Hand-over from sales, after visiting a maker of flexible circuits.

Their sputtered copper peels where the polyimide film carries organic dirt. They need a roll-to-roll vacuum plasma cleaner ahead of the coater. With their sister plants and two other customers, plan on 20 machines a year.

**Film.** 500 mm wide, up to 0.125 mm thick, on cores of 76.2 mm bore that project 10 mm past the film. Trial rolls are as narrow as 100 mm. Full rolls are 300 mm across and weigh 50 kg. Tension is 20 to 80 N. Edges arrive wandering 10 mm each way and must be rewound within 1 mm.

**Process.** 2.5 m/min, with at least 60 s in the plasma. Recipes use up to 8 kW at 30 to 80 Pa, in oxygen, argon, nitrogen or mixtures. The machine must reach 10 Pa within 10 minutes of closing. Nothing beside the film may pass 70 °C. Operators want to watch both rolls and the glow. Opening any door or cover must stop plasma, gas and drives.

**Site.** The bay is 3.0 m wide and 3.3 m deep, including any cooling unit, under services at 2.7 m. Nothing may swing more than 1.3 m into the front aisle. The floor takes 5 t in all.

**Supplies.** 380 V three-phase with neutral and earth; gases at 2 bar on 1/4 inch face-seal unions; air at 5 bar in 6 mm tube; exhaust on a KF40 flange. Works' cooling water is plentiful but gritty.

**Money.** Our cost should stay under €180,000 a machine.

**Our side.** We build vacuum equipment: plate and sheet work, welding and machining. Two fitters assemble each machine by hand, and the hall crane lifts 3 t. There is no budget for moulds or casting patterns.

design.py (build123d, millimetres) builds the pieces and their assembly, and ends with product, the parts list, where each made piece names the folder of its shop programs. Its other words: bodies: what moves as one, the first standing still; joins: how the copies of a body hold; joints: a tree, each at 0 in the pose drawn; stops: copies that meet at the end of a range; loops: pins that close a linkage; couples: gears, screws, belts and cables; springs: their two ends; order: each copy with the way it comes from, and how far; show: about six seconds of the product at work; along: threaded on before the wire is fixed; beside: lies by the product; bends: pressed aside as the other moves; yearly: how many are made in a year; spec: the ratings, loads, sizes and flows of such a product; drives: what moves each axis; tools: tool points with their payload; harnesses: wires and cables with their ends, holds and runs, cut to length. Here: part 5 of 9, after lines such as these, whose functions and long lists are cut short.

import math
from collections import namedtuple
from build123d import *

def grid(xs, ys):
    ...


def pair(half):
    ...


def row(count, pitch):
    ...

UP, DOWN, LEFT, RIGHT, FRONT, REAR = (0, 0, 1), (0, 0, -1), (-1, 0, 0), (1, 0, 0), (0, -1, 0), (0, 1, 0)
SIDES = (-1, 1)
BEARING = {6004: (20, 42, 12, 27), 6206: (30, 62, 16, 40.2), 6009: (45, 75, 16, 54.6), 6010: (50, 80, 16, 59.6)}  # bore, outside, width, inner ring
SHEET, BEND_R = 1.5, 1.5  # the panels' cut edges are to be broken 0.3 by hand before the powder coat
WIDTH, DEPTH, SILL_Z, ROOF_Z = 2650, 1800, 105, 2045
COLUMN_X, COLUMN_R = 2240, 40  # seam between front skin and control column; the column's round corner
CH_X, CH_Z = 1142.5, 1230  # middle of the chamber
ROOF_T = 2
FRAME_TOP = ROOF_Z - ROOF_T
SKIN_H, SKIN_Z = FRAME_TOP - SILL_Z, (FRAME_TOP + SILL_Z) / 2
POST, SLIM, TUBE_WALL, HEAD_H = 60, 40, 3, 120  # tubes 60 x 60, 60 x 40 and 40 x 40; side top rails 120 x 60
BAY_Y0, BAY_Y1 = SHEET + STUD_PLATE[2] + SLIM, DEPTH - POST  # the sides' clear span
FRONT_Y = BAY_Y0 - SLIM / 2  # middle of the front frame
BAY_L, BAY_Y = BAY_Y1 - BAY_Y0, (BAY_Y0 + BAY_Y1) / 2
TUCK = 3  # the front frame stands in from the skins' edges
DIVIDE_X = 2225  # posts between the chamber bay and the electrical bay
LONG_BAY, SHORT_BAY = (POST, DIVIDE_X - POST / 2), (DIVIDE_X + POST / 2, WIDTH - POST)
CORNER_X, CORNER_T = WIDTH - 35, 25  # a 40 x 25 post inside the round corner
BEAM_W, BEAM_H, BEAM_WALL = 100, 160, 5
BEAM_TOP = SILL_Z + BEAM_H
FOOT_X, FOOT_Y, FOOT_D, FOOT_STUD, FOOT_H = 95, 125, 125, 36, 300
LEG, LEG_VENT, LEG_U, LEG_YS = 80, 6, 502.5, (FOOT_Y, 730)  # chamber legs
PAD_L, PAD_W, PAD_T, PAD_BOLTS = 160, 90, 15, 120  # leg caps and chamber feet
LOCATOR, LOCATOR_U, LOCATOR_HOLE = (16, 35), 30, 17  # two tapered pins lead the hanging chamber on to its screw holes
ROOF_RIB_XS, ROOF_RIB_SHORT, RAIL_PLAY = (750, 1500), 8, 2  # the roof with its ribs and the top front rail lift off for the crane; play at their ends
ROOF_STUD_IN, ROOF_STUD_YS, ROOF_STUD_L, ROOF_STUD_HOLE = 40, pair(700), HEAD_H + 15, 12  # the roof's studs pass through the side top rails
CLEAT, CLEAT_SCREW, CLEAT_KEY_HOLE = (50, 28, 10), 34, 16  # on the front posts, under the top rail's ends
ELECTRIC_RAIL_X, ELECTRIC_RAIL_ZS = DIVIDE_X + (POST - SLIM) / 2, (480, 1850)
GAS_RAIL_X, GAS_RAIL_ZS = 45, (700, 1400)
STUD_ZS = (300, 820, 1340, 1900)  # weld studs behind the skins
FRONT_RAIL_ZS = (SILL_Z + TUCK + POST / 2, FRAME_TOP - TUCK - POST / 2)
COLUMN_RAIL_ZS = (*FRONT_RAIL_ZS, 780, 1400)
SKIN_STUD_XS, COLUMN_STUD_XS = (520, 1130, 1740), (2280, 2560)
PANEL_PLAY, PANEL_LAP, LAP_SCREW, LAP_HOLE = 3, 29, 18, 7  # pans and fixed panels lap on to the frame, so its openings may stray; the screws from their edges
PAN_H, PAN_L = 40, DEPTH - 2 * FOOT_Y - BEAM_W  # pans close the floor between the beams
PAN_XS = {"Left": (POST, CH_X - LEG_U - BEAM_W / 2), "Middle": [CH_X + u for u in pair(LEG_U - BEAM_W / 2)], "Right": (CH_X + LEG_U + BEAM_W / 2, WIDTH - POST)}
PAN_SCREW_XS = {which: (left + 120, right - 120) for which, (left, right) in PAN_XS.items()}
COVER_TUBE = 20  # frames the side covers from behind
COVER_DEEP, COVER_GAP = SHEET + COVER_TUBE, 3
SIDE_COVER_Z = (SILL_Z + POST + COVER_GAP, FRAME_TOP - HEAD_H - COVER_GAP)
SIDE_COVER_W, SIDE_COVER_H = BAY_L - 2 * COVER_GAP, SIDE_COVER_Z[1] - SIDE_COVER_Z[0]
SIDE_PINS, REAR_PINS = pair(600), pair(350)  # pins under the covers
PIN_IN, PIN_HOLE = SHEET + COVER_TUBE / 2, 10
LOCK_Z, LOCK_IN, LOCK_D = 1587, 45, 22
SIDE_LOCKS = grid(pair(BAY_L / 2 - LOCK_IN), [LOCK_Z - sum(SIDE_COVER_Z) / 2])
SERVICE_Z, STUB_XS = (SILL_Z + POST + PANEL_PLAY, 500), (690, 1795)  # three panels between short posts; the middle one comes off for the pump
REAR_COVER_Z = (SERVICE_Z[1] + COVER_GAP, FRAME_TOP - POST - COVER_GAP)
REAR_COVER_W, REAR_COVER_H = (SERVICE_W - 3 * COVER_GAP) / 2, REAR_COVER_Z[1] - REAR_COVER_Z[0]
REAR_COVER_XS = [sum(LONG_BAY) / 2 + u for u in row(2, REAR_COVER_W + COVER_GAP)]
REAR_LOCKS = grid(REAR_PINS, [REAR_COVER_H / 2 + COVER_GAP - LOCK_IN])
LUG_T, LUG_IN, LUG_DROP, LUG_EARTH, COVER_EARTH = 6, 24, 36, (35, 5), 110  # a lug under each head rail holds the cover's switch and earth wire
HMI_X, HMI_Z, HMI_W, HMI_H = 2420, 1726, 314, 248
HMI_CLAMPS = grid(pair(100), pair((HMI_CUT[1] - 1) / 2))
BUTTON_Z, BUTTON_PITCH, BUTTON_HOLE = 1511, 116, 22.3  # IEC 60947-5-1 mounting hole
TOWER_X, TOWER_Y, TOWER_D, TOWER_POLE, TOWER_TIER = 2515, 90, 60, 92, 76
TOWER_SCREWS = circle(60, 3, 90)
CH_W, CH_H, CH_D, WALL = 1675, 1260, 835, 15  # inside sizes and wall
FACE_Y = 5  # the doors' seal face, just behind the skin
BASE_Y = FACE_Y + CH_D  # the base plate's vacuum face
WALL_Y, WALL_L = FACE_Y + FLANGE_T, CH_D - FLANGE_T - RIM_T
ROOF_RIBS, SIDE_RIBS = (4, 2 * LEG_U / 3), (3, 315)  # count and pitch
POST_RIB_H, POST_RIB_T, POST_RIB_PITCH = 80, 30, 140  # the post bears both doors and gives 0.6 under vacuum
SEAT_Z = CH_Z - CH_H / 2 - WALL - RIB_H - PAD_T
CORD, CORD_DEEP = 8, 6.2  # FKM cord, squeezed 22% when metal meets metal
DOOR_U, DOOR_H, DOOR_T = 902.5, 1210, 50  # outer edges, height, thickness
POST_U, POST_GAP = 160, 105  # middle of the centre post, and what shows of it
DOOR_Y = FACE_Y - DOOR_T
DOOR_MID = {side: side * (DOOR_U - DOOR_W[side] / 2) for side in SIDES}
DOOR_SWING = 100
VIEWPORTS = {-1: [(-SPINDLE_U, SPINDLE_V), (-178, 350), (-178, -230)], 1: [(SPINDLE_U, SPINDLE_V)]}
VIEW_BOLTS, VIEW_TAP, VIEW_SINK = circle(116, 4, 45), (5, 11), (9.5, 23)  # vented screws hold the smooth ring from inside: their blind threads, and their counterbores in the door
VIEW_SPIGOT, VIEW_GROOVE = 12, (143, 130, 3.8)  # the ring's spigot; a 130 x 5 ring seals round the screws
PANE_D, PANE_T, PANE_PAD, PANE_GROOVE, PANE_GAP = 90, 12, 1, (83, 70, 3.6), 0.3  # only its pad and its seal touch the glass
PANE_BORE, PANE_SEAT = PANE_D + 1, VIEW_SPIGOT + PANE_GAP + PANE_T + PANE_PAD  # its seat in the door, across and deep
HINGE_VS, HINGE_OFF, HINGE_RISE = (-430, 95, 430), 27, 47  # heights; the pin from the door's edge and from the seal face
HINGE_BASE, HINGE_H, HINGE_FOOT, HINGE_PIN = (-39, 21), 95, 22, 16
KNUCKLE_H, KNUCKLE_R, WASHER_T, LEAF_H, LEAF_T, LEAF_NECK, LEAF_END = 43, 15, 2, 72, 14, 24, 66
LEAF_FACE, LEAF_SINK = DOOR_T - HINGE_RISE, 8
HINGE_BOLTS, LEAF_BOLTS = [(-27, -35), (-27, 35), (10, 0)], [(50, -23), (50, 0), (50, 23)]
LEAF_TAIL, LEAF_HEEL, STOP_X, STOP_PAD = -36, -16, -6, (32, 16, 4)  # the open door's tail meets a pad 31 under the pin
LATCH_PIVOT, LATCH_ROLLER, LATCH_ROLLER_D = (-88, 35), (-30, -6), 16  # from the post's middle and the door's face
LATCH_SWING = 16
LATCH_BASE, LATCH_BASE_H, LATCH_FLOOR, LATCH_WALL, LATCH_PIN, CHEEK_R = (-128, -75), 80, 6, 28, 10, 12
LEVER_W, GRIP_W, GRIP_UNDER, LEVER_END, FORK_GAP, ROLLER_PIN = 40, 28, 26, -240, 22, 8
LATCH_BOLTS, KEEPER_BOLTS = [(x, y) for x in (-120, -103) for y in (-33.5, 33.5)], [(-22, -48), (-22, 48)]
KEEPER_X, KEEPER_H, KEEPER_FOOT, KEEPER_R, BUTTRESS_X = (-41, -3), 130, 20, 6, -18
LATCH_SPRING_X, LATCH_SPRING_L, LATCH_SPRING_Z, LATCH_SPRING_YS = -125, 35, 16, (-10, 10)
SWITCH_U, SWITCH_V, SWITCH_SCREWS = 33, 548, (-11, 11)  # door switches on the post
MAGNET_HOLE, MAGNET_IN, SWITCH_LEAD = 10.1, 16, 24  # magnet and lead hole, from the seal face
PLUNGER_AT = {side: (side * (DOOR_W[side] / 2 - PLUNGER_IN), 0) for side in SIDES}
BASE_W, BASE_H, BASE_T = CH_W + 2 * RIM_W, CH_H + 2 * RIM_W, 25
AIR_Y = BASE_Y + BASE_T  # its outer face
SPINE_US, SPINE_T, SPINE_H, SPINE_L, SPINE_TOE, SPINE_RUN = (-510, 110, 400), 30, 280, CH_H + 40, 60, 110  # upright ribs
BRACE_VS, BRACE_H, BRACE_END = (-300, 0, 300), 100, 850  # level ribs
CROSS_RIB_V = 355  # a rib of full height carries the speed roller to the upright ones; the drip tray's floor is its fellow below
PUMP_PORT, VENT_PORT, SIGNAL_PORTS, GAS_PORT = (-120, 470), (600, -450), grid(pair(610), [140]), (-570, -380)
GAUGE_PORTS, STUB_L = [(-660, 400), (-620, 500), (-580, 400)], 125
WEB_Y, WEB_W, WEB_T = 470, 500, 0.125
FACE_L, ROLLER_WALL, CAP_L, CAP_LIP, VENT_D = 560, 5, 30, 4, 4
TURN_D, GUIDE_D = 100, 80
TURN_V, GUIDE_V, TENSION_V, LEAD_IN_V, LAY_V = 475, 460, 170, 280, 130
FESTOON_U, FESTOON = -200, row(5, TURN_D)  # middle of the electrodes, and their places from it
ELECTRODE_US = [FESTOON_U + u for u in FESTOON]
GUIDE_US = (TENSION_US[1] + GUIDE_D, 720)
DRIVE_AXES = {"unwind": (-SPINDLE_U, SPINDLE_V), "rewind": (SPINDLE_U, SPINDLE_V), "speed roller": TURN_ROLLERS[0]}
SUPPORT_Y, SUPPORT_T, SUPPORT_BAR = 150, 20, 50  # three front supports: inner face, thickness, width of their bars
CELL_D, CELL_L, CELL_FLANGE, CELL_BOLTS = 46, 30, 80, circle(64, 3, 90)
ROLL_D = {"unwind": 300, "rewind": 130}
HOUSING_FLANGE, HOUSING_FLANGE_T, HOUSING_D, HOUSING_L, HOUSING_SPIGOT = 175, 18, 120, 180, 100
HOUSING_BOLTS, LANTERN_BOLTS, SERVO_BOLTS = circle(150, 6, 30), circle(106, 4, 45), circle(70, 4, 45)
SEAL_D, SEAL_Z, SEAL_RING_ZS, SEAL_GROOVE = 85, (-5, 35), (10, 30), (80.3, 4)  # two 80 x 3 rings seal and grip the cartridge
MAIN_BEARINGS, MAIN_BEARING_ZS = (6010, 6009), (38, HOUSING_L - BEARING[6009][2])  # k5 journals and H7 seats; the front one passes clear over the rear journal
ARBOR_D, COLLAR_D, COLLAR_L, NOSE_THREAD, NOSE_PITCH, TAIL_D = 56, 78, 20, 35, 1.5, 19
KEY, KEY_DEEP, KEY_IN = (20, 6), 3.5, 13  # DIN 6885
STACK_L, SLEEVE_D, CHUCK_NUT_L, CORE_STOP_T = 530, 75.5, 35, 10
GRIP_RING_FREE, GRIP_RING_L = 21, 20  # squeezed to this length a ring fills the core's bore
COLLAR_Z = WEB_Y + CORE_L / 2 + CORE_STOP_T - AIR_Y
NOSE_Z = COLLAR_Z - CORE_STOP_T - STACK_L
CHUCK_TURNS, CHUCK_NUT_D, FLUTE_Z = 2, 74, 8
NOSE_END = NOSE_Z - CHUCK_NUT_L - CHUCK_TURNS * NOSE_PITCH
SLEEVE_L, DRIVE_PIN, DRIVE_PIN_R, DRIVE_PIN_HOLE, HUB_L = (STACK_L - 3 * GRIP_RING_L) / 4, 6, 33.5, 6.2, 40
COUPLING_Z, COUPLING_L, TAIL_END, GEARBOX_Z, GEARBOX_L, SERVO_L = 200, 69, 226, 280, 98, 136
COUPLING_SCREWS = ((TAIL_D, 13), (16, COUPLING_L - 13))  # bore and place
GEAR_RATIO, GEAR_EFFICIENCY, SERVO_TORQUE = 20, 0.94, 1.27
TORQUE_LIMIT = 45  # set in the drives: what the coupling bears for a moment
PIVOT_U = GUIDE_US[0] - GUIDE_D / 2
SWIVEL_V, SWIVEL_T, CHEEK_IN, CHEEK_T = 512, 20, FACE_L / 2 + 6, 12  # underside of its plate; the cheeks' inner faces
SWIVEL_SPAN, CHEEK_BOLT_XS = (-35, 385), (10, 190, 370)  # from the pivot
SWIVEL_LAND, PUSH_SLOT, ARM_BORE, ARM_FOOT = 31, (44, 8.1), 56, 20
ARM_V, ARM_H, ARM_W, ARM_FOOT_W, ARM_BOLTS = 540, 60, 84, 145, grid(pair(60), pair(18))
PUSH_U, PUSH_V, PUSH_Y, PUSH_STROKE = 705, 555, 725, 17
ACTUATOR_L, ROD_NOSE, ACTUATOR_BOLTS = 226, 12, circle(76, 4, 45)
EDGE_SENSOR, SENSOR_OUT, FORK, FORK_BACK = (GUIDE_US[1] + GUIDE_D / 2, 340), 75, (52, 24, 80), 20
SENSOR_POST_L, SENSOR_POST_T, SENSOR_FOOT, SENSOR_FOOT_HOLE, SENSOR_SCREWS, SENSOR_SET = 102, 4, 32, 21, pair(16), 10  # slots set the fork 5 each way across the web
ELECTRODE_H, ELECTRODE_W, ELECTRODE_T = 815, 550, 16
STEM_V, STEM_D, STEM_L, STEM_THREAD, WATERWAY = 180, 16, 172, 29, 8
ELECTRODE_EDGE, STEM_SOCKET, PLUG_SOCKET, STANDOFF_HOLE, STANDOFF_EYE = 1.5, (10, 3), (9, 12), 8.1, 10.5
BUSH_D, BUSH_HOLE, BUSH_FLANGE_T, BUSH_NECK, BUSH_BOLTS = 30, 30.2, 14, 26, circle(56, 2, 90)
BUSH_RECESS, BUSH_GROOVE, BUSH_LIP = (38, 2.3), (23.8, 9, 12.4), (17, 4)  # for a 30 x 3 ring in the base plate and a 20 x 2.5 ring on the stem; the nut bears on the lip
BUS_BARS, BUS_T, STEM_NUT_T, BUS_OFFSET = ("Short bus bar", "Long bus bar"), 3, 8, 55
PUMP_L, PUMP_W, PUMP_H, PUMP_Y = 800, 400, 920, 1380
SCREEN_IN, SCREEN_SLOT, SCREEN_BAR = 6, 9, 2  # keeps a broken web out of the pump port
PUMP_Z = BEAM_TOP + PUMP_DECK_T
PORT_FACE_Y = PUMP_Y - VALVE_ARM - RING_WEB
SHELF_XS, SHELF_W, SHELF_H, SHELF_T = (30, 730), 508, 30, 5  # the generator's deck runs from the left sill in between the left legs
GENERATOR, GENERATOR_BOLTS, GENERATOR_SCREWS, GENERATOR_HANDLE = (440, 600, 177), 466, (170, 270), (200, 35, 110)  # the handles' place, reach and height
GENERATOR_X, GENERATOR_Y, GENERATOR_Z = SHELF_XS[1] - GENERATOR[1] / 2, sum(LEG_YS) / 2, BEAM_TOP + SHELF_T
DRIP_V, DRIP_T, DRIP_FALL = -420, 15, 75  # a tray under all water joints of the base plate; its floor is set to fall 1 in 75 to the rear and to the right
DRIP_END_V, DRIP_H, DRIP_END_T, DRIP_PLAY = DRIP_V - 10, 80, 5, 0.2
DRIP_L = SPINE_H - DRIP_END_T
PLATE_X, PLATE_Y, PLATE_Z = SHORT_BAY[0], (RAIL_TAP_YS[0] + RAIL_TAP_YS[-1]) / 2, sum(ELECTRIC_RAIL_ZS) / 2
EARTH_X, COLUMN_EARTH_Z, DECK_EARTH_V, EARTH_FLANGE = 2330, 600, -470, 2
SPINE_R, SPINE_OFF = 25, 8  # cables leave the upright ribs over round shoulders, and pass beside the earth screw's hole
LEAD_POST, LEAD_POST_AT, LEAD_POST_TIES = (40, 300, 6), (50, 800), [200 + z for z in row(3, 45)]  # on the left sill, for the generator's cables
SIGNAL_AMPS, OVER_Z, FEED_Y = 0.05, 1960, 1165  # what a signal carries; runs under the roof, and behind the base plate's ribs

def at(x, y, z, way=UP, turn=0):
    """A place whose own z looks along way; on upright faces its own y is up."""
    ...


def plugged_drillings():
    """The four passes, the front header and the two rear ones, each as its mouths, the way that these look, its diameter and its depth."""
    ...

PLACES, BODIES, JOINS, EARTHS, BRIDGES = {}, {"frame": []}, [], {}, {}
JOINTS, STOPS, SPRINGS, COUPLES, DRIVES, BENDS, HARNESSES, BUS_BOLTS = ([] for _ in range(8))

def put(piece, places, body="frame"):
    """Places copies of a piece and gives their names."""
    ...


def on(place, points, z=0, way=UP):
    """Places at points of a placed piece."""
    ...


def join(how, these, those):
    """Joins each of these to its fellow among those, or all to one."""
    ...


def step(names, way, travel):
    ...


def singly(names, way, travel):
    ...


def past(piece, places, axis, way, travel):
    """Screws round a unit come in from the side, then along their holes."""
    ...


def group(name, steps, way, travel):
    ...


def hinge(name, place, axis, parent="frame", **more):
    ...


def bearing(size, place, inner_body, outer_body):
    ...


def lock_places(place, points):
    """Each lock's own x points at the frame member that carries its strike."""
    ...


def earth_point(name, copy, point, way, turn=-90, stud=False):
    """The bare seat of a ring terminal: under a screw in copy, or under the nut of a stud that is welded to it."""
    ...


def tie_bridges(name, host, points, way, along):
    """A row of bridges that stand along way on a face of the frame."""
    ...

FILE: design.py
def grommets(piece, places, sheet, way):
    names = put(piece, places)
    join("snap", names, sheet)
    return step(names, way, 20)


COVERS = [("Side cover", at(x, BAY_Y, sum(SIDE_COVER_Z) / 2, way), way, SIDE_COVER_H, SIDE_LOCKS, SIDE_PINS) for x, way in ((0, LEFT), (WIDTH, RIGHT))]
COVERS += [("Rear cover", at(x, DEPTH, sum(REAR_COVER_Z) / 2, REAR), REAR, REAR_COVER_H, REAR_LOCKS, REAR_PINS) for x in REAR_COVER_XS]
LUGS = [place * Pos(0, high / 2 + COVER_GAP - LUG_DROP, -LUG_IN) for _, place, _, high, _, _ in COVERS]
CLEATS = [at(x, FRONT_Y, FRONT_RAIL_ZS[1] - POST / 2, turn=turn) for x, turn in ((POST + TUCK, 0), (LONG_BAY[1], 180))]


def fit_frame():
    """MIG-welded from the base up, then powder coated and stood on its feet. The chamber bay stays open above and in front."""
    beam_z, rear_y = SILL_Z + BEAM_H / 2, DEPTH - POST / 2
    feet, seats = grid((FOOT_X, WIDTH - FOOT_X), (FOOT_Y, DEPTH - FOOT_Y)), grid([CH_X + u for u in pair(LEG_U)], LEG_YS)
    beams = put("Main beam", [at(POST, y, beam_z, RIGHT) for y in (FOOT_Y, DEPTH - FOOT_Y)])
    cross = put("Cross beam", [at(CH_X + u, FOOT_Y + BEAM_W / 2, beam_z, REAR) for u in pair(LEG_U)])
    bosses = put("Foot boss", on(Pos(), feet, SILL_Z))
    bearer = put("Generator rail", at(SHELF_XS[0] + SLIM / 2, GENERATOR_Y - GENERATOR_BOLTS / 2, beam_z + POST / 2, REAR))
    shelf, cleats = put("Generator deck", at(sum(SHELF_XS) / 2, GENERATOR_Y, BEAM_TOP, DOWN)), put("Rail cleat", CLEATS)
    legs, caps = put("Chamber leg", on(Pos(), seats, BEAM_TOP)), put("Leg cap", on(Pos(), seats, SEAT_Z))
    plate = put("Pump deck", at(CH_X, PUMP_Y, BEAM_TOP))
    sills, heads = (put(piece, [at(POST / 2, BAY_Y0, z, REAR), at(WIDTH - POST / 2, BAY_Y1, z, FRONT)])
                    for piece, z in (("Side sill", SILL_Z + POST / 2), ("Side head rail", FRAME_TOP - HEAD_H / 2)))
    fronts = put("Front post", [at(x, FRONT_Y, SILL_Z + TUCK) for x in (TUCK + POST / 2, DIVIDE_X)]) + put("Corner post", at(CORNER_X, BAY_Y0 - CORNER_T / 2, SILL_Z + TUCK))
    rears = [put(f"{which} rear post", at(x, rear_y, SILL_Z))[0] for which, x in (("Left", POST / 2), ("Middle", DIVIDE_X), ("Right", WIDTH - POST / 2))]
    rails = []
    for k, (size, (start, _)) in enumerate((("Long", LONG_BAY), ("Short", SHORT_BAY))):
        front = put(f"{size} front rail", [at(start + TUCK * (k == 0), FRONT_Y, z, RIGHT) for z in (FRONT_RAIL_ZS[:1], COLUMN_RAIL_ZS)[k]])
        rear = put(f"{size} rear rail", [at(start, rear_y, SKIN_Z + v, RIGHT) for v in row(2, SKIN_H - POST)])
        for end in (k, k + 1):
            join("weld", front, [fronts[end]])
            join("weld", rear, [rears[end]])
        rails += [step(front, FRONT, 100), step(rear, REAR, 100)]
    stubs = put("Stub post", [at(x, rear_y, SILL_Z + POST) for x in STUB_XS])
    bow = put("Roof bow", at(DIVIDE_X, BAY_Y0, FRAME_TOP - SLIM / 2, REAR))
    gas, electric = (put("Mounting rail", [at(x, BAY_Y0, z, REAR) for z in zs]) for x, zs in ((GAS_RAIL_X, GAS_RAIL_ZS + ELECTRIC_RAIL_ZS[1:]), (ELECTRIC_RAIL_X, ELECTRIC_RAIL_ZS)))
    strikes = [put("Lock strike", [lock * Pos(LOCK_IN, 0, -COVER_DEEP) for lock in lock_places(place, locks)]) for _, place, _, _, locks, _ in COVERS]
    lugs, top_rear = put("Switch lug", LUGS), ["Long rear rail-2"]
    for these, those in ((cross + sills, beams[:1]), (cross + sills, beams[1:]), (bosses, beams), (shelf + plate, cross[:1]), (plate, cross[1:]),
                         (legs[::2], beams[:1]), (legs[1::2], cross), (caps, legs), (sills + heads, fronts[::2]), (sills + heads, rears[::2]),
                         (shelf + sills[:1], bearer), (cleats, fronts), (bow + electric, fronts[1:2]), (bow + electric, rears[1:2]),
                         (gas, fronts[:1]), (gas, rears[:1]), (strikes[0], [rears[0], fronts[0]]), (strikes[1], [fronts[2], rears[2]]),
                         (strikes[2] + strikes[3], top_rear), (lugs, heads + top_rear * 2), (stubs, ["Long rear rail-1"])):
        join("weld", these, those)
    switches = []
    for k, (lug, (_, _, way, *_)) in enumerate(zip(LUGS, COVERS)):
        switches += [step([lugs[k]], way, 60), {"put": put("Cover switch", lug), "path": [[-70 * c for c in way], [0, 0, -120], [250 * c for c in way]]},
                     step(put("Thin nut M10", lug), way, 30), *earth_point(f"lug {k + 1}", lugs[k], (lug * Pos(*LUG_EARTH)).position, way), EARTHS[f"lug {k + 1}"].close]
    low, high = ELECTRIC_RAIL_ZS
    post = put("Lead post", at(*LEAD_POST_AT, SILL_Z + POST, RIGHT))
    join("weld", post, sills[:1])
    holds = [step(post, UP, 30), tie_bridges("rear rail", top_rear, [(1490 + x, BAY_Y1, FRAME_TOP - POST + 13) for x in row(5, 320)], FRONT, RIGHT),
             tie_bridges("upper rail", electric[1:], [(ELECTRIC_RAIL_X, y, high + SLIM / 2) for y in (1600, 1320)], UP, REAR),
             tie_bridges("lower rail", electric[:1], [(ELECTRIC_RAIL_X - SLIM / 2, 1270 - y, low) for y in row(3, 290)], LEFT, REAR),
             tie_bridges("cross beam", cross[:1], [(CH_X - LEG_U - 35, y, BEAM_TOP) for y in (1560, 1300)], UP, REAR),
             tie_bridges("pump deck", plate, [(CH_X - LEG_U, y, PUMP_Z) for y in (1560, 1300)], UP, REAR),
             tie_bridges("front post", fronts[1:2], [(DIVIDE_X + 15, BAY_Y0, 1660)], REAR, UP), tie_bridges("front rail", electric[1:], [(PLATE_X, 190, high)], RIGHT, REAR)]
    studs, pads, nuts = put("Levelling foot", on(Pos(), feet)), put("Foot pad", on(Pos(), feet)), put("Foot nut", on(Pos(), feet, BEAM_TOP))
    return [{"put": beams[:1]}, step(cross, REAR, 100), step(beams[1:], REAR, 100), step(bosses, UP, 200), step(plate, UP, 300), step(sills, DOWN, 100),
            *singly(bearer + shelf, UP, 300), step(legs, UP, 100), step(caps, UP, 50), step(fronts[::2], FRONT, 100), step(rears[::2], REAR, 100), *rails[:2],
            step(fronts[1:2], FRONT, 100), step(rears[1:2], REAR, 100), *rails[2:], step(stubs, REAR, 100), step(heads + bow, UP, 200), step(gas, LEFT, 100), step(electric, RIGHT, 500),
            *[step(names, way, 60) for names, (_, _, way, *_) in zip(strikes, COVERS)], step(cleats, FRONT, 50),
            *holds, *switches, *earth_point("frame", beams[1], (EARTH_X, DEPTH - FOOT_Y, BEAM_TOP), UP, stud=True),
            *[step([stud, pad], DOWN, 250) for stud, pad in zip(studs, pads)], step(nuts, UP, 60)]


def through_panel(names, place, way, travel=80):
    """A 22 mm device goes through its hole, and its nut follows from behind."""
    nut = put("Panel nut", place * at(0, 0, -SHEET, DOWN))
    return [step(names, way, travel), step(nut, [-c for c in way], travel)]


def fit_skins():
    """Front skin and control column hang on weld studs that pass through the front frame; the top nuts are tightened from above, before the roof goes on."""
    skin, strip = put("Front skin", at(COLUMN_X / 2, 0, SKIN_Z, FRONT)), put("Name strip", at(0, 0, ROOF_Z, FRONT))
    column = put("Control column", at((COLUMN_X + WIDTH - COLUMN_R) / 2, 0, SKIN_Z, FRONT))
    steps = [step(put("Top front rail", at(POST + TUCK + RAIL_PLAY, FRONT_Y, FRONT_RAIL_ZS[1], RIGHT)), UP, 100),
             step(put("Screw M8x16", [cleat * Pos(CLEAT_SCREW, 0, TUBE_WALL) for cleat in CLEATS]), UP, 90)]
    for name, sheet, points in (("front skin", skin, grid((TUCK + POST / 2, DIVIDE_X), STUD_ZS) + grid(SKIN_STUD_XS, FRONT_RAIL_ZS)),
                                ("control column", column, grid(COLUMN_STUD_XS, COLUMN_RAIL_ZS))):
        studs = put("Weld stud", [at(x, SHEET, z, REAR) for x, z in points])
        join("weld", sheet * len(studs), studs)
        bond = earth_point("column", sheet[0], (EARTH_X, SHEET, COLUMN_EARTH_Z), REAR, stud=True) if sheet is column else []
        steps += group(name, [{"put": sheet}, step(studs, REAR, 60), *bond], FRONT, 200)
        for nut, (_, z) in zip(put("Flange nut M6", [at(x, BAY_Y0, z, REAR) for x, z in points]), points):
            steps.append({"put": [nut], "path": [[0, 25, 0], [0, 0, 100]]} if z > OVER_Z else step([nut], REAR, 15))
    join("glue", strip, skin)
    screen = [put(piece, at(HMI_X, 0, HMI_Z, FRONT))[0] for piece in ("Touch panel", "Touch screen")]
    clamps = put("Panel clamp", [at(HMI_X + u, 0, HMI_Z + v, FRONT, 180 * (v < 0)) for u, v in HMI_CLAMPS])
    join("glue", screen[1:], screen[:1])
    join("press", clamps, screen[:1])  # they hook into the case, and their screws bear on the column
    steps += [step(strip, FRONT, 30), step(screen, FRONT, 80), *[{"put": clamps[k::2], "path": [[0, 0, 20 * side], [0, 150, 0], [500, 0, 0]]} for k, side in enumerate(SIDES)]]
    for u, body, head in zip(row(3, BUTTON_PITCH), ("Start button", "Emergency stop", "Reset button"), ("Green lens", "Emergency head", "Blue lens")):
        place = at(HMI_X + u, 0, BUTTON_Z, FRONT)
        steps += through_panel(put(body, place) + put(head, place), place, FRONT)
    return steps


def fit_roof():
    """It lies on the top rails; four nuts in the side openings hold and earth it. Without them it is pushed up, and lifted off in two slings."""
    roof = put("Roof", at(0, 0, FRAME_TOP))
    ribs = put("Roof rib", [at(x, BAY_Y0 + ROOF_RIB_SHORT, FRAME_TOP - SLIM / 2, REAR) for x in ROOF_RIB_XS])
    seats = [at(x, BAY_Y + y, FRAME_TOP, DOWN) for x, y in grid((ROOF_STUD_IN, WIDTH - ROOF_STUD_IN), ROOF_STUD_YS)]
    studs = put("Roof stud", seats)
    join("weld", ribs, roof)
    join("weld", roof * len(studs), studs)
    steps = group("roof", [{"put": roof}, step(ribs + studs, DOWN, 50)], UP, 150)
    for side, near in zip(SIDES, (seats[:2], seats[2:])):
        steps.append({"put": put("Flange nut M8", [seat * Pos(0, 0, HEAD_H) for seat in near]), "path": [[0, 0, -20], [100 * side, 0, 0]]})
    foot = at(TOWER_X, TOWER_Y, ROOF_Z)
    tower = put("Tower stem", foot) + [put(f"{colour} tier", foot * Pos(0, 0, TOWER_POLE + k * TOWER_TIER))[0] for k, colour in enumerate(("Green", "Yellow", "Red"))]
    join("press", tower[1:], tower)  # the tiers lock by bayonets
    return steps + [step(tower, UP, 50), step(put("Button screw M4x16", on(foot, TOWER_SCREWS, 6)), UP, 25),
                    *[{"put": [nut], "path": [[0, 0, -200], [300, 0, 0]]} for nut in put("Nut M4", on(foot, TOWER_SCREWS, -ROOF_T, DOWN))]]


def fit_covers():
    """Each cover is stood on its pins and swung upright; its cams then close behind the strikes."""
    steps = []
    for k, (piece, place, way, high, locks, pins) in enumerate(COVERS):
        sheet, lug, inward = put(piece, place), LUGS[k], tuple(-c for c in way)
        stud = earth_point(f"cover {k + 1}", sheet[0], (lug * Pos(COVER_EARTH, 0, LUG_IN - SHEET)).position, inward, stud=True)
        build, cams = [{"put": sheet}, *stud, EARTHS[f"cover {k + 1}"].close], []
        if piece == "Side cover":
            rails = put("Cover rail", [at(*(place * Pos(0, v, -PIN_IN)).position, REAR) * Pos(0, 0, COVER_TUBE - SIDE_COVER_W / 2) for v in row(2, high - COVER_TUBE)])
            stiles = put("Cover stile", on(place, grid(row(2, SIDE_COVER_W - COVER_TUBE), [-high / 2]), -PIN_IN, REAR))
            join("weld", rails + stiles, sheet)
            build.extend(step(tubes, inward, 40) for tubes in (rails, stiles))
        seats = on(place, grid(pins, [-high / 2]), -PIN_IN, REAR)
        build.append(step(put("Cover pin", seats), DOWN, 20))
        join("weld", build[-1]["put"], rails[:1] if piece == "Side cover" else sheet)
        for lock in lock_places(place, locks):
            build += through_panel(put("Lock housing", lock), lock, way)
            cams += put("Lock cam", lock)
        tilt = {"at": list((place * Pos(0, -high / 2 - COVER_GAP, 7 - PIN_IN)).position), "axis": list(Vector(UP).cross(Vector(way))), "angle": 3}
        steps += [{"group": f"cover {k + 1}", "steps": build}, {"put": [f"@cover {k + 1}"], "turn": tilt, "path": [[0, 0, 15], [150 * c for c in way]]},
                  *[{"put": [cam], "path": [[-45 * c for c in way], list((place * Pos(-u, -80)).position - place.position), [0, 0, 140 - LOCK_Z]]} for cam, (u, _) in zip(cams, locks)]]
    return steps


def fit_floor():
    """The pans are screwed under the beams, before the machine leaves its assembly stands."""
    pans = [put(f"{which} floor pan", at(sum(xs) / 2, DEPTH / 2, SILL_Z - SHEET, DOWN, 90))[0] for which, xs in PAN_XS.items()]
    screws = [at(x, DEPTH / 2 + y, SILL_Z - SHEET, DOWN) for xs in PAN_SCREW_XS.values() for x, y in grid(xs, pair(PAN_L / 2 + LAP_SCREW))]
    outer = [{"put": [pan], "path": [[0, 0, -PAN_H - 1], [1100 * side, 0, 0]]} for pan, side in zip(pans[::2], SIDES)]
    return [step(pans[1:2], DOWN, 80), *outer, step(put("Earthing screw M5x8", screws), DOWN, 15)]


def deck(u, v, y, way=FRONT, turn=0):
    """A place measured from the chamber's middle."""
    return at(CH_X + u, y, CH_Z + v, way, turn)


DRIP = Location(Plane((CH_X + FESTOON_U, AIR_Y, CH_Z + DRIP_V), (DRIP_FALL, 0, -1), (1, 1, DRIP_FALL)))


def fit_chamber():
    """Welded, stress relieved and milled, then closed by the web deck under the crane; both are lowered straight on to two pins, before top rail and roof, and bolted to the legs."""
    middle = WALL_Y + WALL_L / 2
    flange = put("Front flange", deck(0, 0, FACE_Y))
    posts = put("Post rib", [deck(POST_U + u, 0, WALL_Y, LEFT, 90) for u in row(2, POST_RIB_PITCH)])
    longs = put("Long wall", [deck(0, side * CH_H / 2, middle, (0, 0, side)) for side in SIDES])
    shorts = put("Side wall", [deck(side * CH_W / 2, 0, middle, (side, 0, 0), 90) for side in SIDES])
    long_bars = put("Long rim bar", [deck(0, side * CH_H / 2, BASE_Y, turn=90 - 90 * side) for side in SIDES])
    short_bars = put("Short rim bar", [deck(side * CH_W / 2, 0, BASE_Y, turn=90 - 90 * side) for side in SIDES])
    ribs = [put("Wall rib", [deck(u, side * (CH_H / 2 + WALL), middle, (side, 0, 0), 90 - 90 * side) for u in row(*ROOF_RIBS)]) for side in SIDES]
    ribs += [put("Wall rib", [deck(side * (CH_W / 2 + WALL), v, middle, (0, 0, -side), -90 * side) for v in row(*SIDE_RIBS)]) for side in SIDES]
    seats = [at(CH_X + u, y, SEAT_Z) for y in LEG_YS for u in pair(LEG_U)]
    feet = put("Chamber foot", seats)
    for these, those in ((posts + longs + shorts, flange), (posts + shorts, longs[:1]), (posts + shorts, longs[1:]), (long_bars + short_bars, longs + shorts),
                         (short_bars, long_bars[:1]), (short_bars, long_bars[1:]), (feet, ribs[0][::3])):
        join("weld", these, those)
    for names, plate, bar in zip(ribs, longs + shorts, long_bars + short_bars):
        for other in (plate, bar, flange[0]):
            join("weld", names, [other])
    build = [{"put": flange}, step(posts, REAR, 100), step(longs, REAR, 100), step(shorts, REAR, 800), step(long_bars, REAR, 50), step(short_bars, REAR, 50),
             *[step(names, way, 100) for names, way in zip(ribs, (DOWN, UP, LEFT, RIGHT))], step(feet, DOWN, 50)]
    screws = put("Screw M12x30", [place for seat in seats for place in on(seat, grid(row(2, PAD_BOLTS), [0]), PAD_T)])
    pins = put("Locating pin", [seat * Pos(LOCATOR_U, 0) for seat in seats[::3]])
    return [step(pins, UP, 20), *group("chamber", build + fit_web_deck(), UP, 1600),
            *[{"put": names, "path": [[0, 0, 35], [0, aside, 0], [0, 0, -100], [0, -1000, 0]]} for names, aside in ((screws[:4], 100), (screws[4:], -100))]]


def fit_latch(frame, side, body, door_body, keeper):
    """Two springs hold the lever's roller behind the keeper's hook; pulling the grip swings it clear."""
    pivot, axle = (Pos((frame * Pos(x, 0, z)).position) for x, z in (LATCH_PIVOT, LATCH_ROLLER))
    base, lever = put("Latch base", frame, door_body), put("Latch lever", frame, body)
    roller, dowel = put("Latch roller", axle * Pos(0, 0, 0.2 - FORK_GAP / 2), body), put("Dowel 8x40", axle * Pos(0, 0, -LEVER_W / 2), body)
    pin, clip = put("Latch pin", pivot * Pos(0, 0, LEVER_W / 2 + 7), door_body), put("Clip 8", pivot * at(0, 0, -LEVER_W / 2 - 8.2, turn=90), door_body)
    seats = [frame * at(LATCH_SPRING_X, y, LATCH_SPRING_Z, RIGHT) for y in LATCH_SPRING_YS]
    springs = put("Latch spring", seats, door_body)
    join("press", dowel, lever)
    hinge(body, pivot, (0, 0, -side), door_body, range=[0, LATCH_SWING])
    STOPS.extend([{"joint": body, "at": 0, "between": roller + keeper}, {"joint": body, "at": LATCH_SWING, "between": lever + base}])
    SPRINGS.extend({"copy": spring, "from": [door_body, list(seat.position)], "to": [body, list((seat * Pos(0, 0, LATCH_SPRING_L)).position)]} for spring, seat in zip(springs, seats))
    build = [{"put": base}, step(springs, FRONT, 60), step(lever, FRONT, 60), step(pin, UP, 70), step(clip, FRONT, 25), step(roller, FRONT, 40), step(dowel, UP, 50)]
    return [{"group": body, "steps": build}, {"put": ["@" + body], "path": [[13 * side, 0, 0], [0, -100, 0]]}, step(put("Black screw M6x20", on(frame, LATCH_BOLTS, LATCH_FLOOR), door_body), FRONT, 60)]


def fit_door_switches():
    """Their leads are threaded up through the flange while the roof is off."""
    seats = [deck(POST_U + side * SWITCH_U, SWITCH_V, FACE_Y) for side in SIDES]
    return [step(put("Door switch", seats), FRONT, 120), step(put("Screw M3x20", [p for seat in seats for p in on(seat, grid([0], SWITCH_SCREWS), 14)]), FRONT, 100)]

def fit_door(side, name):
    """Seal, viewports and hinge leaves go on at the bench; the door is hung by three pins."""
    body = f"{name} door"
    middle = deck(DOOR_MID[side], 0, FACE_Y)
    plate, seal = put(body.capitalize(), middle, body), put(f"{body.capitalize()} seal", middle * Pos(0, 0, CORD_DEEP / 2), body)
    magnet = put("Door magnet", deck(POST_U + side * POST_GAP / 2, SWITCH_V, FACE_Y - MAGNET_IN, (side, 0, 0)), body)
    join("glue", magnet, plate)
    join("snap", seal, plate)  # into its dovetail
    ports = [deck(u, v, DOOR_Y) for u, v in VIEWPORTS[side]]
    plunger = put("Earth plunger", middle * Pos(*PLUNGER_AT[side]), body)
    build = [{"put": plate}, step(seal, REAR, 20), step(plunger, REAR, 30), step(magnet, (-side, 0, 0), 20)]
    for piece, z in (("Pane pad", -PANE_SEAT), ("Viewport pane", PANE_PAD - PANE_SEAT)):
        build.append(step(put(piece, [port * Pos(0, 0, z) for port in ports], body), FRONT, 40))
    for k, port in enumerate(ports):
        seals = put("O ring 70x5", port * Pos(0, 0, (PANE_GROOVE[2] - PANE_GAP) / 2 - VIEW_SPIGOT), body) + put("O ring 130x5", port * Pos(0, 0, VIEW_GROOVE[2] / 2), body)
        build += group(f"{name} viewport {k + 1}", [{"put": put("Viewport ring", port, body)}, step(seals, REAR, 30)], FRONT, 40)
    build.append(step(put("Vented screw M5x35", [p for port in ports for p in on(port, VIEW_BOLTS, VIEW_SINK[1] - DOOR_T, DOWN)], body), REAR, 70))
    feet = [deck(side * (DOOR_U + HINGE_OFF), v, FACE_Y, turn=90 + 90 * side) for v in HINGE_VS]
    pins = [Pos((foot * Pos(0, 0, HINGE_RISE)).position) for foot in feet]
    bases, leaves = put("Hinge base", feet), put("Hinge leaf", [foot * Pos(0, 0, HINGE_RISE) for foot in feet], body)
    bushes = put("Hinge bush", [pin * Pos(0, 0, -KNUCKLE_H / 2) for pin in pins], body)
    pads = put("Stop pad", [foot * at(STOP_X, 0, HINGE_FOOT - STOP_PAD[1] / 2, RIGHT) for foot in feet])
    join("press", bushes, leaves)
    join("glue", pads, bases)
    for k, (leaf, bush) in enumerate(zip(leaves, bushes)):
        build += group(f"{name} leaf {k + 1}", [{"put": [leaf]}, step([bush], UP, 50)], FRONT, 40)
    build.append(step(put("Black screw M8x25", [p for foot in feet for p in on(foot, LEAF_BOLTS, DOOR_T + LEAF_T - LEAF_SINK)], body), FRONT, 40))
    hinge(body, pins[1], (0, 0, side), range=[0, DOOR_SWING], after={f"{name} latch": LATCH_SWING})  # the pins also float in their slots, and a push shuts the door past its latch
    STOPS.extend([{"joint": body, "at": 0, "between": plate + ["Front flange-1"]}, {"joint": body, "at": DOOR_SWING, "between": [leaves[1], pads[1]]}])
    latch = deck(POST_U, 0, DOOR_Y, turn=90 + 90 * side)
    keeper = put("Latch keeper", latch)
    screws = put("Black screw M10x30", [p for foot in feet for p in on(foot, HINGE_BOLTS, HINGE_FOOT - 11)])
    screws += put("Black screw M8x25", on(latch, KEEPER_BOLTS, KEEPER_FOOT - DOOR_T - 9))
    return [step(bases + keeper, FRONT, 120), step(screws + pads, FRONT, 100), *group(body, build, FRONT, 150),
            step(put("Thrust washer", [pin * Pos(0, 0, -KNUCKLE_H / 2 - WASHER_T) for pin in pins]), FRONT, 50),
            step(put("Hinge pin", [pin * Pos(0, 0, HINGE_H / 2) for pin in pins]), UP, 110),
            step(put("Clip 12", [pin * at(0, 0, -HINGE_H / 2 - 1.5, turn=90) for pin in pins]), FRONT, 30), *fit_latch(latch, side, f"{name} latch", body, keeper)]


WEB_RATIO = {"speed roller": 1, **{name: -TURN_D / d for name, d in ROLL_D.items()}}  # turns for one of the speed roller


def fit_base_plate():
    """Ribs and ports are welded on before its faces and seats are machined."""
    plate = put("Base plate", deck(0, 0, BASE_Y))
    spines, between = put("Spine rib", [deck(u, 0, AIR_Y, LEFT, 90) for u in SPINE_US[::2]]), put("Middle spine", deck(SPINE_US[1], 0, AIR_Y, LEFT, 90))
    middle, cross = put("Middle brace", [deck(FESTOON_U, v, AIR_Y, UP) for v in BRACE_VS]), put("Cross rib", deck(FESTOON_U, CROSS_RIB_V, AIR_Y, UP))
    outer = [put(piece, deck(u + side * SPINE_T / 2, v, AIR_Y, (0, 0, side), 90 - 90 * side))[0] for v in BRACE_VS
             for piece, u, side in zip(("Outer brace", "Long outer brace"), SPINE_US[::2], SIDES)]
    ports = put("KF16 stub", [deck(*p, AIR_Y + STUB_L) for p in GAUGE_PORTS]) + put("KF40 stub", [deck(*p, AIR_Y + STUB_L) for p in (VENT_PORT, *SIGNAL_PORTS)])
    tube, flange = put("Port tube", deck(*PUMP_PORT, BASE_Y, REAR)), put("ISO100 flange", deck(*PUMP_PORT, PORT_FACE_Y))
    hose_stays = put("Hose stay", [deck(SPINE_US[2], v, AIR_Y + SPINE_H, LEFT, 90) for v in BRACE_VS[::2]])
    drip, drip_end = put("Drip tray", DRIP), put("Drip tray end", deck(FESTOON_U, DRIP_END_V, AIR_Y + DRIP_L, REAR))
    screen = put("Port screen", deck(*PUMP_PORT, BASE_Y + SCREEN_IN, REAR))
    spans = middle + cross + drip + drip_end
    for these, those in ((spines + between + middle + cross + outer + ports + tube + drip, plate), (drip_end, drip), (hose_stays, spines[1:]),
                         (spans, spines[:1]), (spans, between), (outer, spines), (flange + screen, tube)):
        join("weld", these, those)
    return [{"put": plate}, step(ports + tube, REAR, 60), step(flange, REAR, 40), step(screen, FRONT, 30),
            step(spines + between, REAR, 120), step(cross + drip, REAR, 300), step(middle + outer, REAR, 300), step(hose_stays + drip_end, REAR, 30),
            grommets("Lead grommet", [deck(SPINE_US[2], v, FEED_Y, LEFT) for v in BRACE_VS[::2]], hose_stays, LEFT),
            *earth_point("deck", spines[1], deck(SPINE_US[2] + SPINE_OFF, DECK_EARTH_V, AIR_Y + SPINE_H).position, REAR)]


def fit_drive(name):
    """A shaft on two spaced bearings in air, behind a magnetic-fluid seal. The cartridge is built at the press with the shaft standing on its collar, each bearing pressed by its inner ring,
    and is leak tested; it then goes through the base plate from behind, and comes out that way once its chuck or roller is off."""
    unit, rotor = deck(*DRIVE_AXES[name], AIR_Y, REAR), f"{name} motor"

    def along(z):
        return unit * Pos(0, 0, z)

    housing, seal, shaft = put("Bearing housing", unit), put("Fluid seal", along(SEAL_Z[0])), put("Drive shaft" if name in ROLL_D else "Speed roller shaft", unit, name)
    front, rear = (bearing(size, along(z), name, "frame") for size, z in zip(MAIN_BEARINGS, MAIN_BEARING_ZS))
    pin, coupling = put("Dowel 6x20", unit * Pos(DRIVE_PIN_R, 0, COLLAR_Z - 8), name), put("Coupling", along(COUPLING_Z), name)
    gear, motor = along(GEARBOX_Z) * Rot(0, 180, 0), along(GEARBOX_Z + GEARBOX_L) * Rot(0, 180, 0)
    gearbox = put("Gearbox case", gear) + put("Gearbox shaft", gear, name) + put("Gearbox hub", gear, rotor)
    servo = put("Servo case", motor) + put("Servo shaft", motor, rotor)
    join("press", pin + front[0] + rear[0], shaft)
    grubs = put("Set screw M6x16", [unit * at(d / 2 + 16, 0, COUPLING_Z + z, RIGHT) for d, z in COUPLING_SCREWS], name)
    hinge(name, unit, REAR)
    hinge(rotor, motor, REAR)
    COUPLES.append({"follows": rotor, "drive": name, "ratio": GEAR_RATIO, "between": [gearbox[2], gearbox[1]], "unit": True})
    DRIVES.append({"joint": name, "by": servo, "rated": round(SERVO_TORQUE * GEAR_RATIO * GEAR_EFFICIENCY, 1), "peak": TORQUE_LIMIT,
                   "speed": 58 if name == "speed roller" else 66, "brake": True})
    cartridge = [{"put": seal}] + [step(put("O ring 80x3", along(SEAL_Z[0] + z)), way, 20) for z, way in zip(SEAL_RING_ZS, (FRONT, REAR))]
    build = [{"put": shaft}, step(pin, FRONT, 25), *group(f"{name} seal", cartridge, REAR, 240), step(front[0] + front[1], REAR, 200),
             step(put("Bearing spacer", along(MAIN_BEARING_ZS[0] + BEARING[6010][2]), name), REAR, 200), step(housing, REAR, 240),
             step(rear[0] + rear[1], REAR, 80), step(put("Lock nut M45", along(HOUSING_L), name), REAR, 60), step(put("O ring 112x5", along(1.9)), FRONT, 720)]
    return [*group(f"{name} cartridge", build, REAR, 720), step(put("Screw M10x30", on(unit, HOUSING_BOLTS, HOUSING_FLANGE_T)), REAR, 40),
            step(put("Shaft key", unit * Pos(0, TAIL_D / 2 - KEY_DEEP, TAIL_END - KEY_IN), name), UP, 10), step(coupling, REAR, 40), step(grubs[:1], LEFT, 30),
            step(put("Motor lantern", unit), REAR, 110), step(put("Screw M6x25", on(unit, LANTERN_BOLTS, HOUSING_L + 9)), REAR, 30),
            step(gearbox, REAR, 50), step(grubs[1:], LEFT, 50), *past("Screw M5x16", on(unit, SERVO_BOLTS, GEARBOX_Z + 6), unit, REAR, 20),
            step(servo, REAR, 50), *past("Screw M5x16", on(unit, SERVO_BOLTS, GEARBOX_Z + GEARBOX_L + 7.5), unit, REAR, 20)]


def fit_chuck(name):
    """The nut squeezes three rubber rings out against the core: with 25 N m on a hook spanner it presses with 3 kN, and they hold 35 N m. Two turns back free them.
    Every core stands at the core stop, which brings its web's edge into the sensor; the first ring lies there, and so grips the narrowest."""
    collar, nut_body = deck(*DRIVE_AXES[name], AIR_Y + COLLAR_Z, turn=180), f"{name} nut"
    steps, z = [step(put("Core stop", collar, name), FRONT, 600)], CORE_STOP_T
    ring, spacer = ("Grip ring", GRIP_RING_L), ("Chuck sleeve", SLEEVE_L)
    for piece, length in (ring, spacer, ring, spacer, spacer, ring, spacer):
        squeeze = (GRIP_RING_FREE - length) * (piece == "Grip ring")
        steps.append(step(put(piece, collar * Pos(0, 0, z - squeeze / 2), name), FRONT, 600))
        z += length
    nut = put("Chuck nut", collar * Pos(0, 0, z), nut_body)
    nose = deck(*DRIVE_AXES[name], AIR_Y + NOSE_END)
    washer = put("Nose washer", nose, name)
    hinge(nut_body, collar * Pos(0, 0, z), FRONT, name, type="screw", pitch=NOSE_PITCH, range=[0, 360 * CHUCK_TURNS])  # 0 grips a nominal core; the rings yield further for a wide or a short one
    STOPS.extend([{"joint": nut_body, "at": 0, "between": nut + steps[-1]["put"]}, {"joint": nut_body, "at": 360 * CHUCK_TURNS, "between": nut + washer}])
    return steps + [step(nut, FRONT, 60), step(washer, FRONT, 20), step(put("Vented screw M8x20", nose * Pos(0, 0, 5), name), FRONT, 30)]


def fit_speed_roller():
    """Its front end runs in the support plate, like the other turn rollers', and so stays parallel to them; the long shaft gives to what the seat is out of line."""
    name = "speed roller"
    u, v = DRIVE_AXES[name]
    tube = put("Speed roller tube", deck(u, v, WEB_Y), name)
    hubs = put("Speed roller hub", [deck(u, v, AIR_Y + COLLAR_Z, turn=180), deck(u, v, AIR_Y + NOSE_Z, REAR)], name)
    inner, outer = bearing(6004, deck(u, v, SUPPORT_Y), name, "frame")
    join("press", hubs, tube)
    join("press", inner, ["Speed roller shaft-1"])
    return [*group(name, [{"put": tube}, step(hubs[:1], REAR, 70), step(hubs[1:], FRONT, 70)], FRONT, 620),
            step(put("Hub washer", deck(u, v, AIR_Y + NOSE_Z), name), FRONT, 60), step(put("Lock nut M35", deck(u, v, AIR_Y + NOSE_Z - 5), name), FRONT, 60), step(inner + outer, FRONT, 30)]


def idler(kind, axle_piece, u, v, carrier="frame", against=False):
    """A tube on two ball bearings, which are pressed into its caps and slide on a dead axle; the web turns it, with or against the speed roller."""
    name = f"idler {sum(body.startswith('idler') for body in BODIES) + 1}"
    middle = deck(u, v, WEB_Y, REAR)
    bar, tube = put(axle_piece, middle, carrier), put(f"{kind} roller tube", middle, name)
    ends, caps = [], []
    for way, inward in ((FRONT, REAR), (REAR, FRONT)):
        end = deck(u, v, WEB_Y + way[1] * FACE_L / 2, inward)
        inner, outer = bearing(6004, end * Pos(0, 0, CAP_LIP), carrier, name)
        caps += put(f"{kind} roller cap", end, name)
        join("press", outer + caps[-1:], caps[-1:] + tube)
        ends.append(group(f"{name} cap {len(caps)}", [{"put": caps[-1:]}, step(inner + outer, inward, 40)], way, 150))
    build = [{"put": tube}, *ends[0], step(bar, REAR, 700), *ends[1]]
    hinge(name, middle, REAR, carrier)
    WEB_RATIO[name] = (-1 if against else 1) * TURN_D / {"Turn": TURN_D, "Guide": GUIDE_D}[kind]
    if carrier != "frame":
        BENDS.append(["Web-1", *tube])
    return group(name, build, FRONT, 60)


def fit_edge_sensor():
    foot, top = deck(*EDGE_SENSOR, BASE_Y), FORK[1] / 2
    build = [{"put": put("Sensor post", deck(EDGE_SENSOR[0], EDGE_SENSOR[1] + top, BASE_Y - SENSOR_POST_L / 2, DOWN))}, step(put("Edge sensor", foot * Pos(0, 0, SENSOR_OUT)), DOWN, 20),
             step(put("Vented screw M5x12", on(foot, grid(SENSOR_SCREWS, [top + SENSOR_POST_T]), SENSOR_OUT + FORK_BACK / 2, REAR)), UP, 20)]
    return [*group("edge sensor", build, FRONT, 30), step(put("Vented screw M5x12", on(foot, grid(SENSOR_SCREWS, [top + SENSOR_FOOT_HOLE]), SENSOR_POST_T)), FRONT, 30)]


def fit_edge_guide():
    """The actuator's pin works in a slot of the swivel plate."""
    body, rod_body, middle = "edge guide", "guide rod", sum(GUIDE_US) / 2
    pivot, hub, mount = deck(PIVOT_U, SWIVEL_V, WEB_Y, UP), deck(PIVOT_U, ARM_V, WEB_Y, UP), deck(PUSH_U, PUSH_V, AIR_Y, REAR)
    hinge(body, hub, UP)
    plate, pin, arm = put("Swivel plate", pivot, body), put("Swivel pin", pivot, body), put("Guide arm", hub)
    cheeks = [put("Swivel cheek", deck(middle, SWIVEL_V, WEB_Y + way[1] * CHEEK_IN, way), body) for way in (REAR, FRONT)]
    lower, upper = (bearing(6206, hub * Pos(0, 0, z), body, "frame") for z in (0, ARM_H - BEARING[6206][2]))
    actuator = put("Actuator case", mount) + put("Actuator rod", mount, rod_body)
    finger = put("Dowel 8x50", deck(PUSH_U, PUSH_V + 8, PUSH_Y, DOWN), rod_body)
    join("press", pin + lower[0] + upper[0] + lower[1] + upper[1], plate + pin * 2 + arm * 2)
    hinge(rod_body, mount, REAR, type="slide", range=list(pair(PUSH_STROKE)))
    DRIVES.append({"joint": rod_body, "by": actuator, "rated": 300, "peak": 450, "speed": 10, "brake": False})
    build = [{"put": plate}, step(pin, DOWN, 110), step(cheeks[0], DOWN, 30),
             *[s for u in GUIDE_US for s in idler("Guide", "Steering axle", u, GUIDE_V, body)], step(cheeks[1], FRONT, 30),
             step(put("Vented screw M5x35", on(pivot, grid(CHEEK_BOLT_XS, pair(CHEEK_IN + CHEEK_T / 2)), SWIVEL_T), body), UP, 30),
             *[step(put("Vented screw M8x20", [deck(u, GUIDE_V, WEB_Y + way[1] * (CHEEK_IN + CHEEK_T), way) for u in GUIDE_US], body), way, 30) for way in (REAR, FRONT)],
             step(put("Swivel washer", pivot * Pos(0, 0, SWIVEL_T), body), UP, 100),
             *group("guide arm", [{"put": arm}, step(lower[0] + lower[1], DOWN, 30)], UP, 100), step(put("Swivel spacer", hub * Pos(0, 0, BEARING[6206][2]), body), UP, 80),
             step(upper[0] + upper[1], UP, 50), step(put("Lock nut M30", hub * Pos(0, 0, ARM_H), body), UP, 30)]
    return [*group(body, build, FRONT, 60), step(put("Vented screw M8x35", on(deck(PIVOT_U, ARM_V + ARM_H / 2, BASE_Y), ARM_BOLTS, ARM_FOOT)), FRONT, 40),
            *group("actuator", [{"put": actuator}, step(put("O ring 36x3", mount * Pos(0, 0, 1.15)), FRONT, 170)], REAR, 170),
            *past("Screw M6x25", on(mount, ACTUATOR_BOLTS, 12), mount, REAR, 30), step(finger, UP, 60), step(put("Set screw M6x16", deck(PUSH_U, PUSH_V, PUSH_Y - 4 - 16), rod_body), FRONT, 20),
            *fit_edge_sensor()]


def fit_electrodes():
    """Each plate hangs on its two water stems, which also carry the current; it comes out through the left doorway.
    The first nut, at 10 N m with thread lock, clamps the bush against the stem's collar with 3 kN, 20 MPa on the PEEK; it is held while the second clamps the bus bar.
    The butt welds bear only the plate's weight and the water, 30 MPa at most, and are helium tested."""
    back, stems, steps = WEB_Y + ELECTRODE_W / 2, [deck(u, v, AIR_Y, REAR) for u, v in grid(ELECTRODE_US, pair(STEM_V))], []
    for k, stem in enumerate(stems):
        steps += group(f"bush {k + 1}", [{"put": put("Feedthrough bush", stem)}, step(put("O ring 30x3", stem * Pos(0, 0, -BUSH_RECESS[1] / 2)), FRONT, 60),
                                         step(put("O ring 20x2.5", stem * Pos(0, 0, sum(BUSH_GROOVE[1:]) / 2)), FRONT, 60)], REAR, 60)
    steps += [step(put("Screw M5x25", [p for stem in stems for p in on(stem, BUSH_BOLTS, BUSH_FLANGE_T)]), REAR, 30),
              step(put("Stem sleeve", [stem * at(0, 0, -BASE_T, DOWN) for stem in stems]), FRONT, 30)]
    for k, u in enumerate(ELECTRODE_US):
        middle = deck(u, 0, WEB_Y, RIGHT)
        plate, tubes = put("Electrode", middle), put("Electrode stem", [deck(u, v, back, REAR) for v in pair(STEM_V)])
        join("weld", tubes, plate)
        build = [{"put": plate}, step(tubes, REAR, 30)]
        for mouths, way, *_ in plugged_drillings():
            plugs = put("Electrode plug", [middle * at(*mouth, way) * Pos(0, 0, -PLUG_SOCKET[1]) for mouth in mouths])
            join("weld", plugs, plate)
            build.append(step(plugs, {RIGHT: REAR, REAR: UP, FRONT: DOWN}[way], 30))
        steps += group(f"electrode {k + 1}", build, FRONT, 180)
    bus_z = BUSH_NECK + STEM_NUT_T
    steps.append(step(put("Stem nut", [stem * Pos(0, 0, BUSH_NECK) for stem in stems]), REAR, 40))
    for piece, side in zip(BUS_BARS, SIDES):
        steps.append(step(put(piece, deck(FESTOON_U, side * STEM_V, AIR_Y + bus_z, REAR, 90 + 90 * side)), REAR, 60))
    fed = [deck(u, STEM_V * (-1) ** k, AIR_Y + bus_z + BUS_T, REAR) for k, u in enumerate(ELECTRODE_US)]
    return steps + [step(put("Stem nut", fed), REAR, 40),
                    step(put("Water fitting", [stem * Pos(0, 0, back + STEM_L - AIR_Y) for stem in stems]), REAR, 20),
                    step(put("Standoff", [deck(u, 0, WEB_Y - ELECTRODE_W / 2) for u in ELECTRODE_US]), FRONT, 30)]


def fit_cells(points, y, way):
    places = [deck(u, v, y, way) for u, v in points]
    return [step(put("Load cell", places), way, 30), step(put("Vented screw M5x16", [p for place in places for p in on(place, CELL_BOLTS, 8)]), way, 30)]
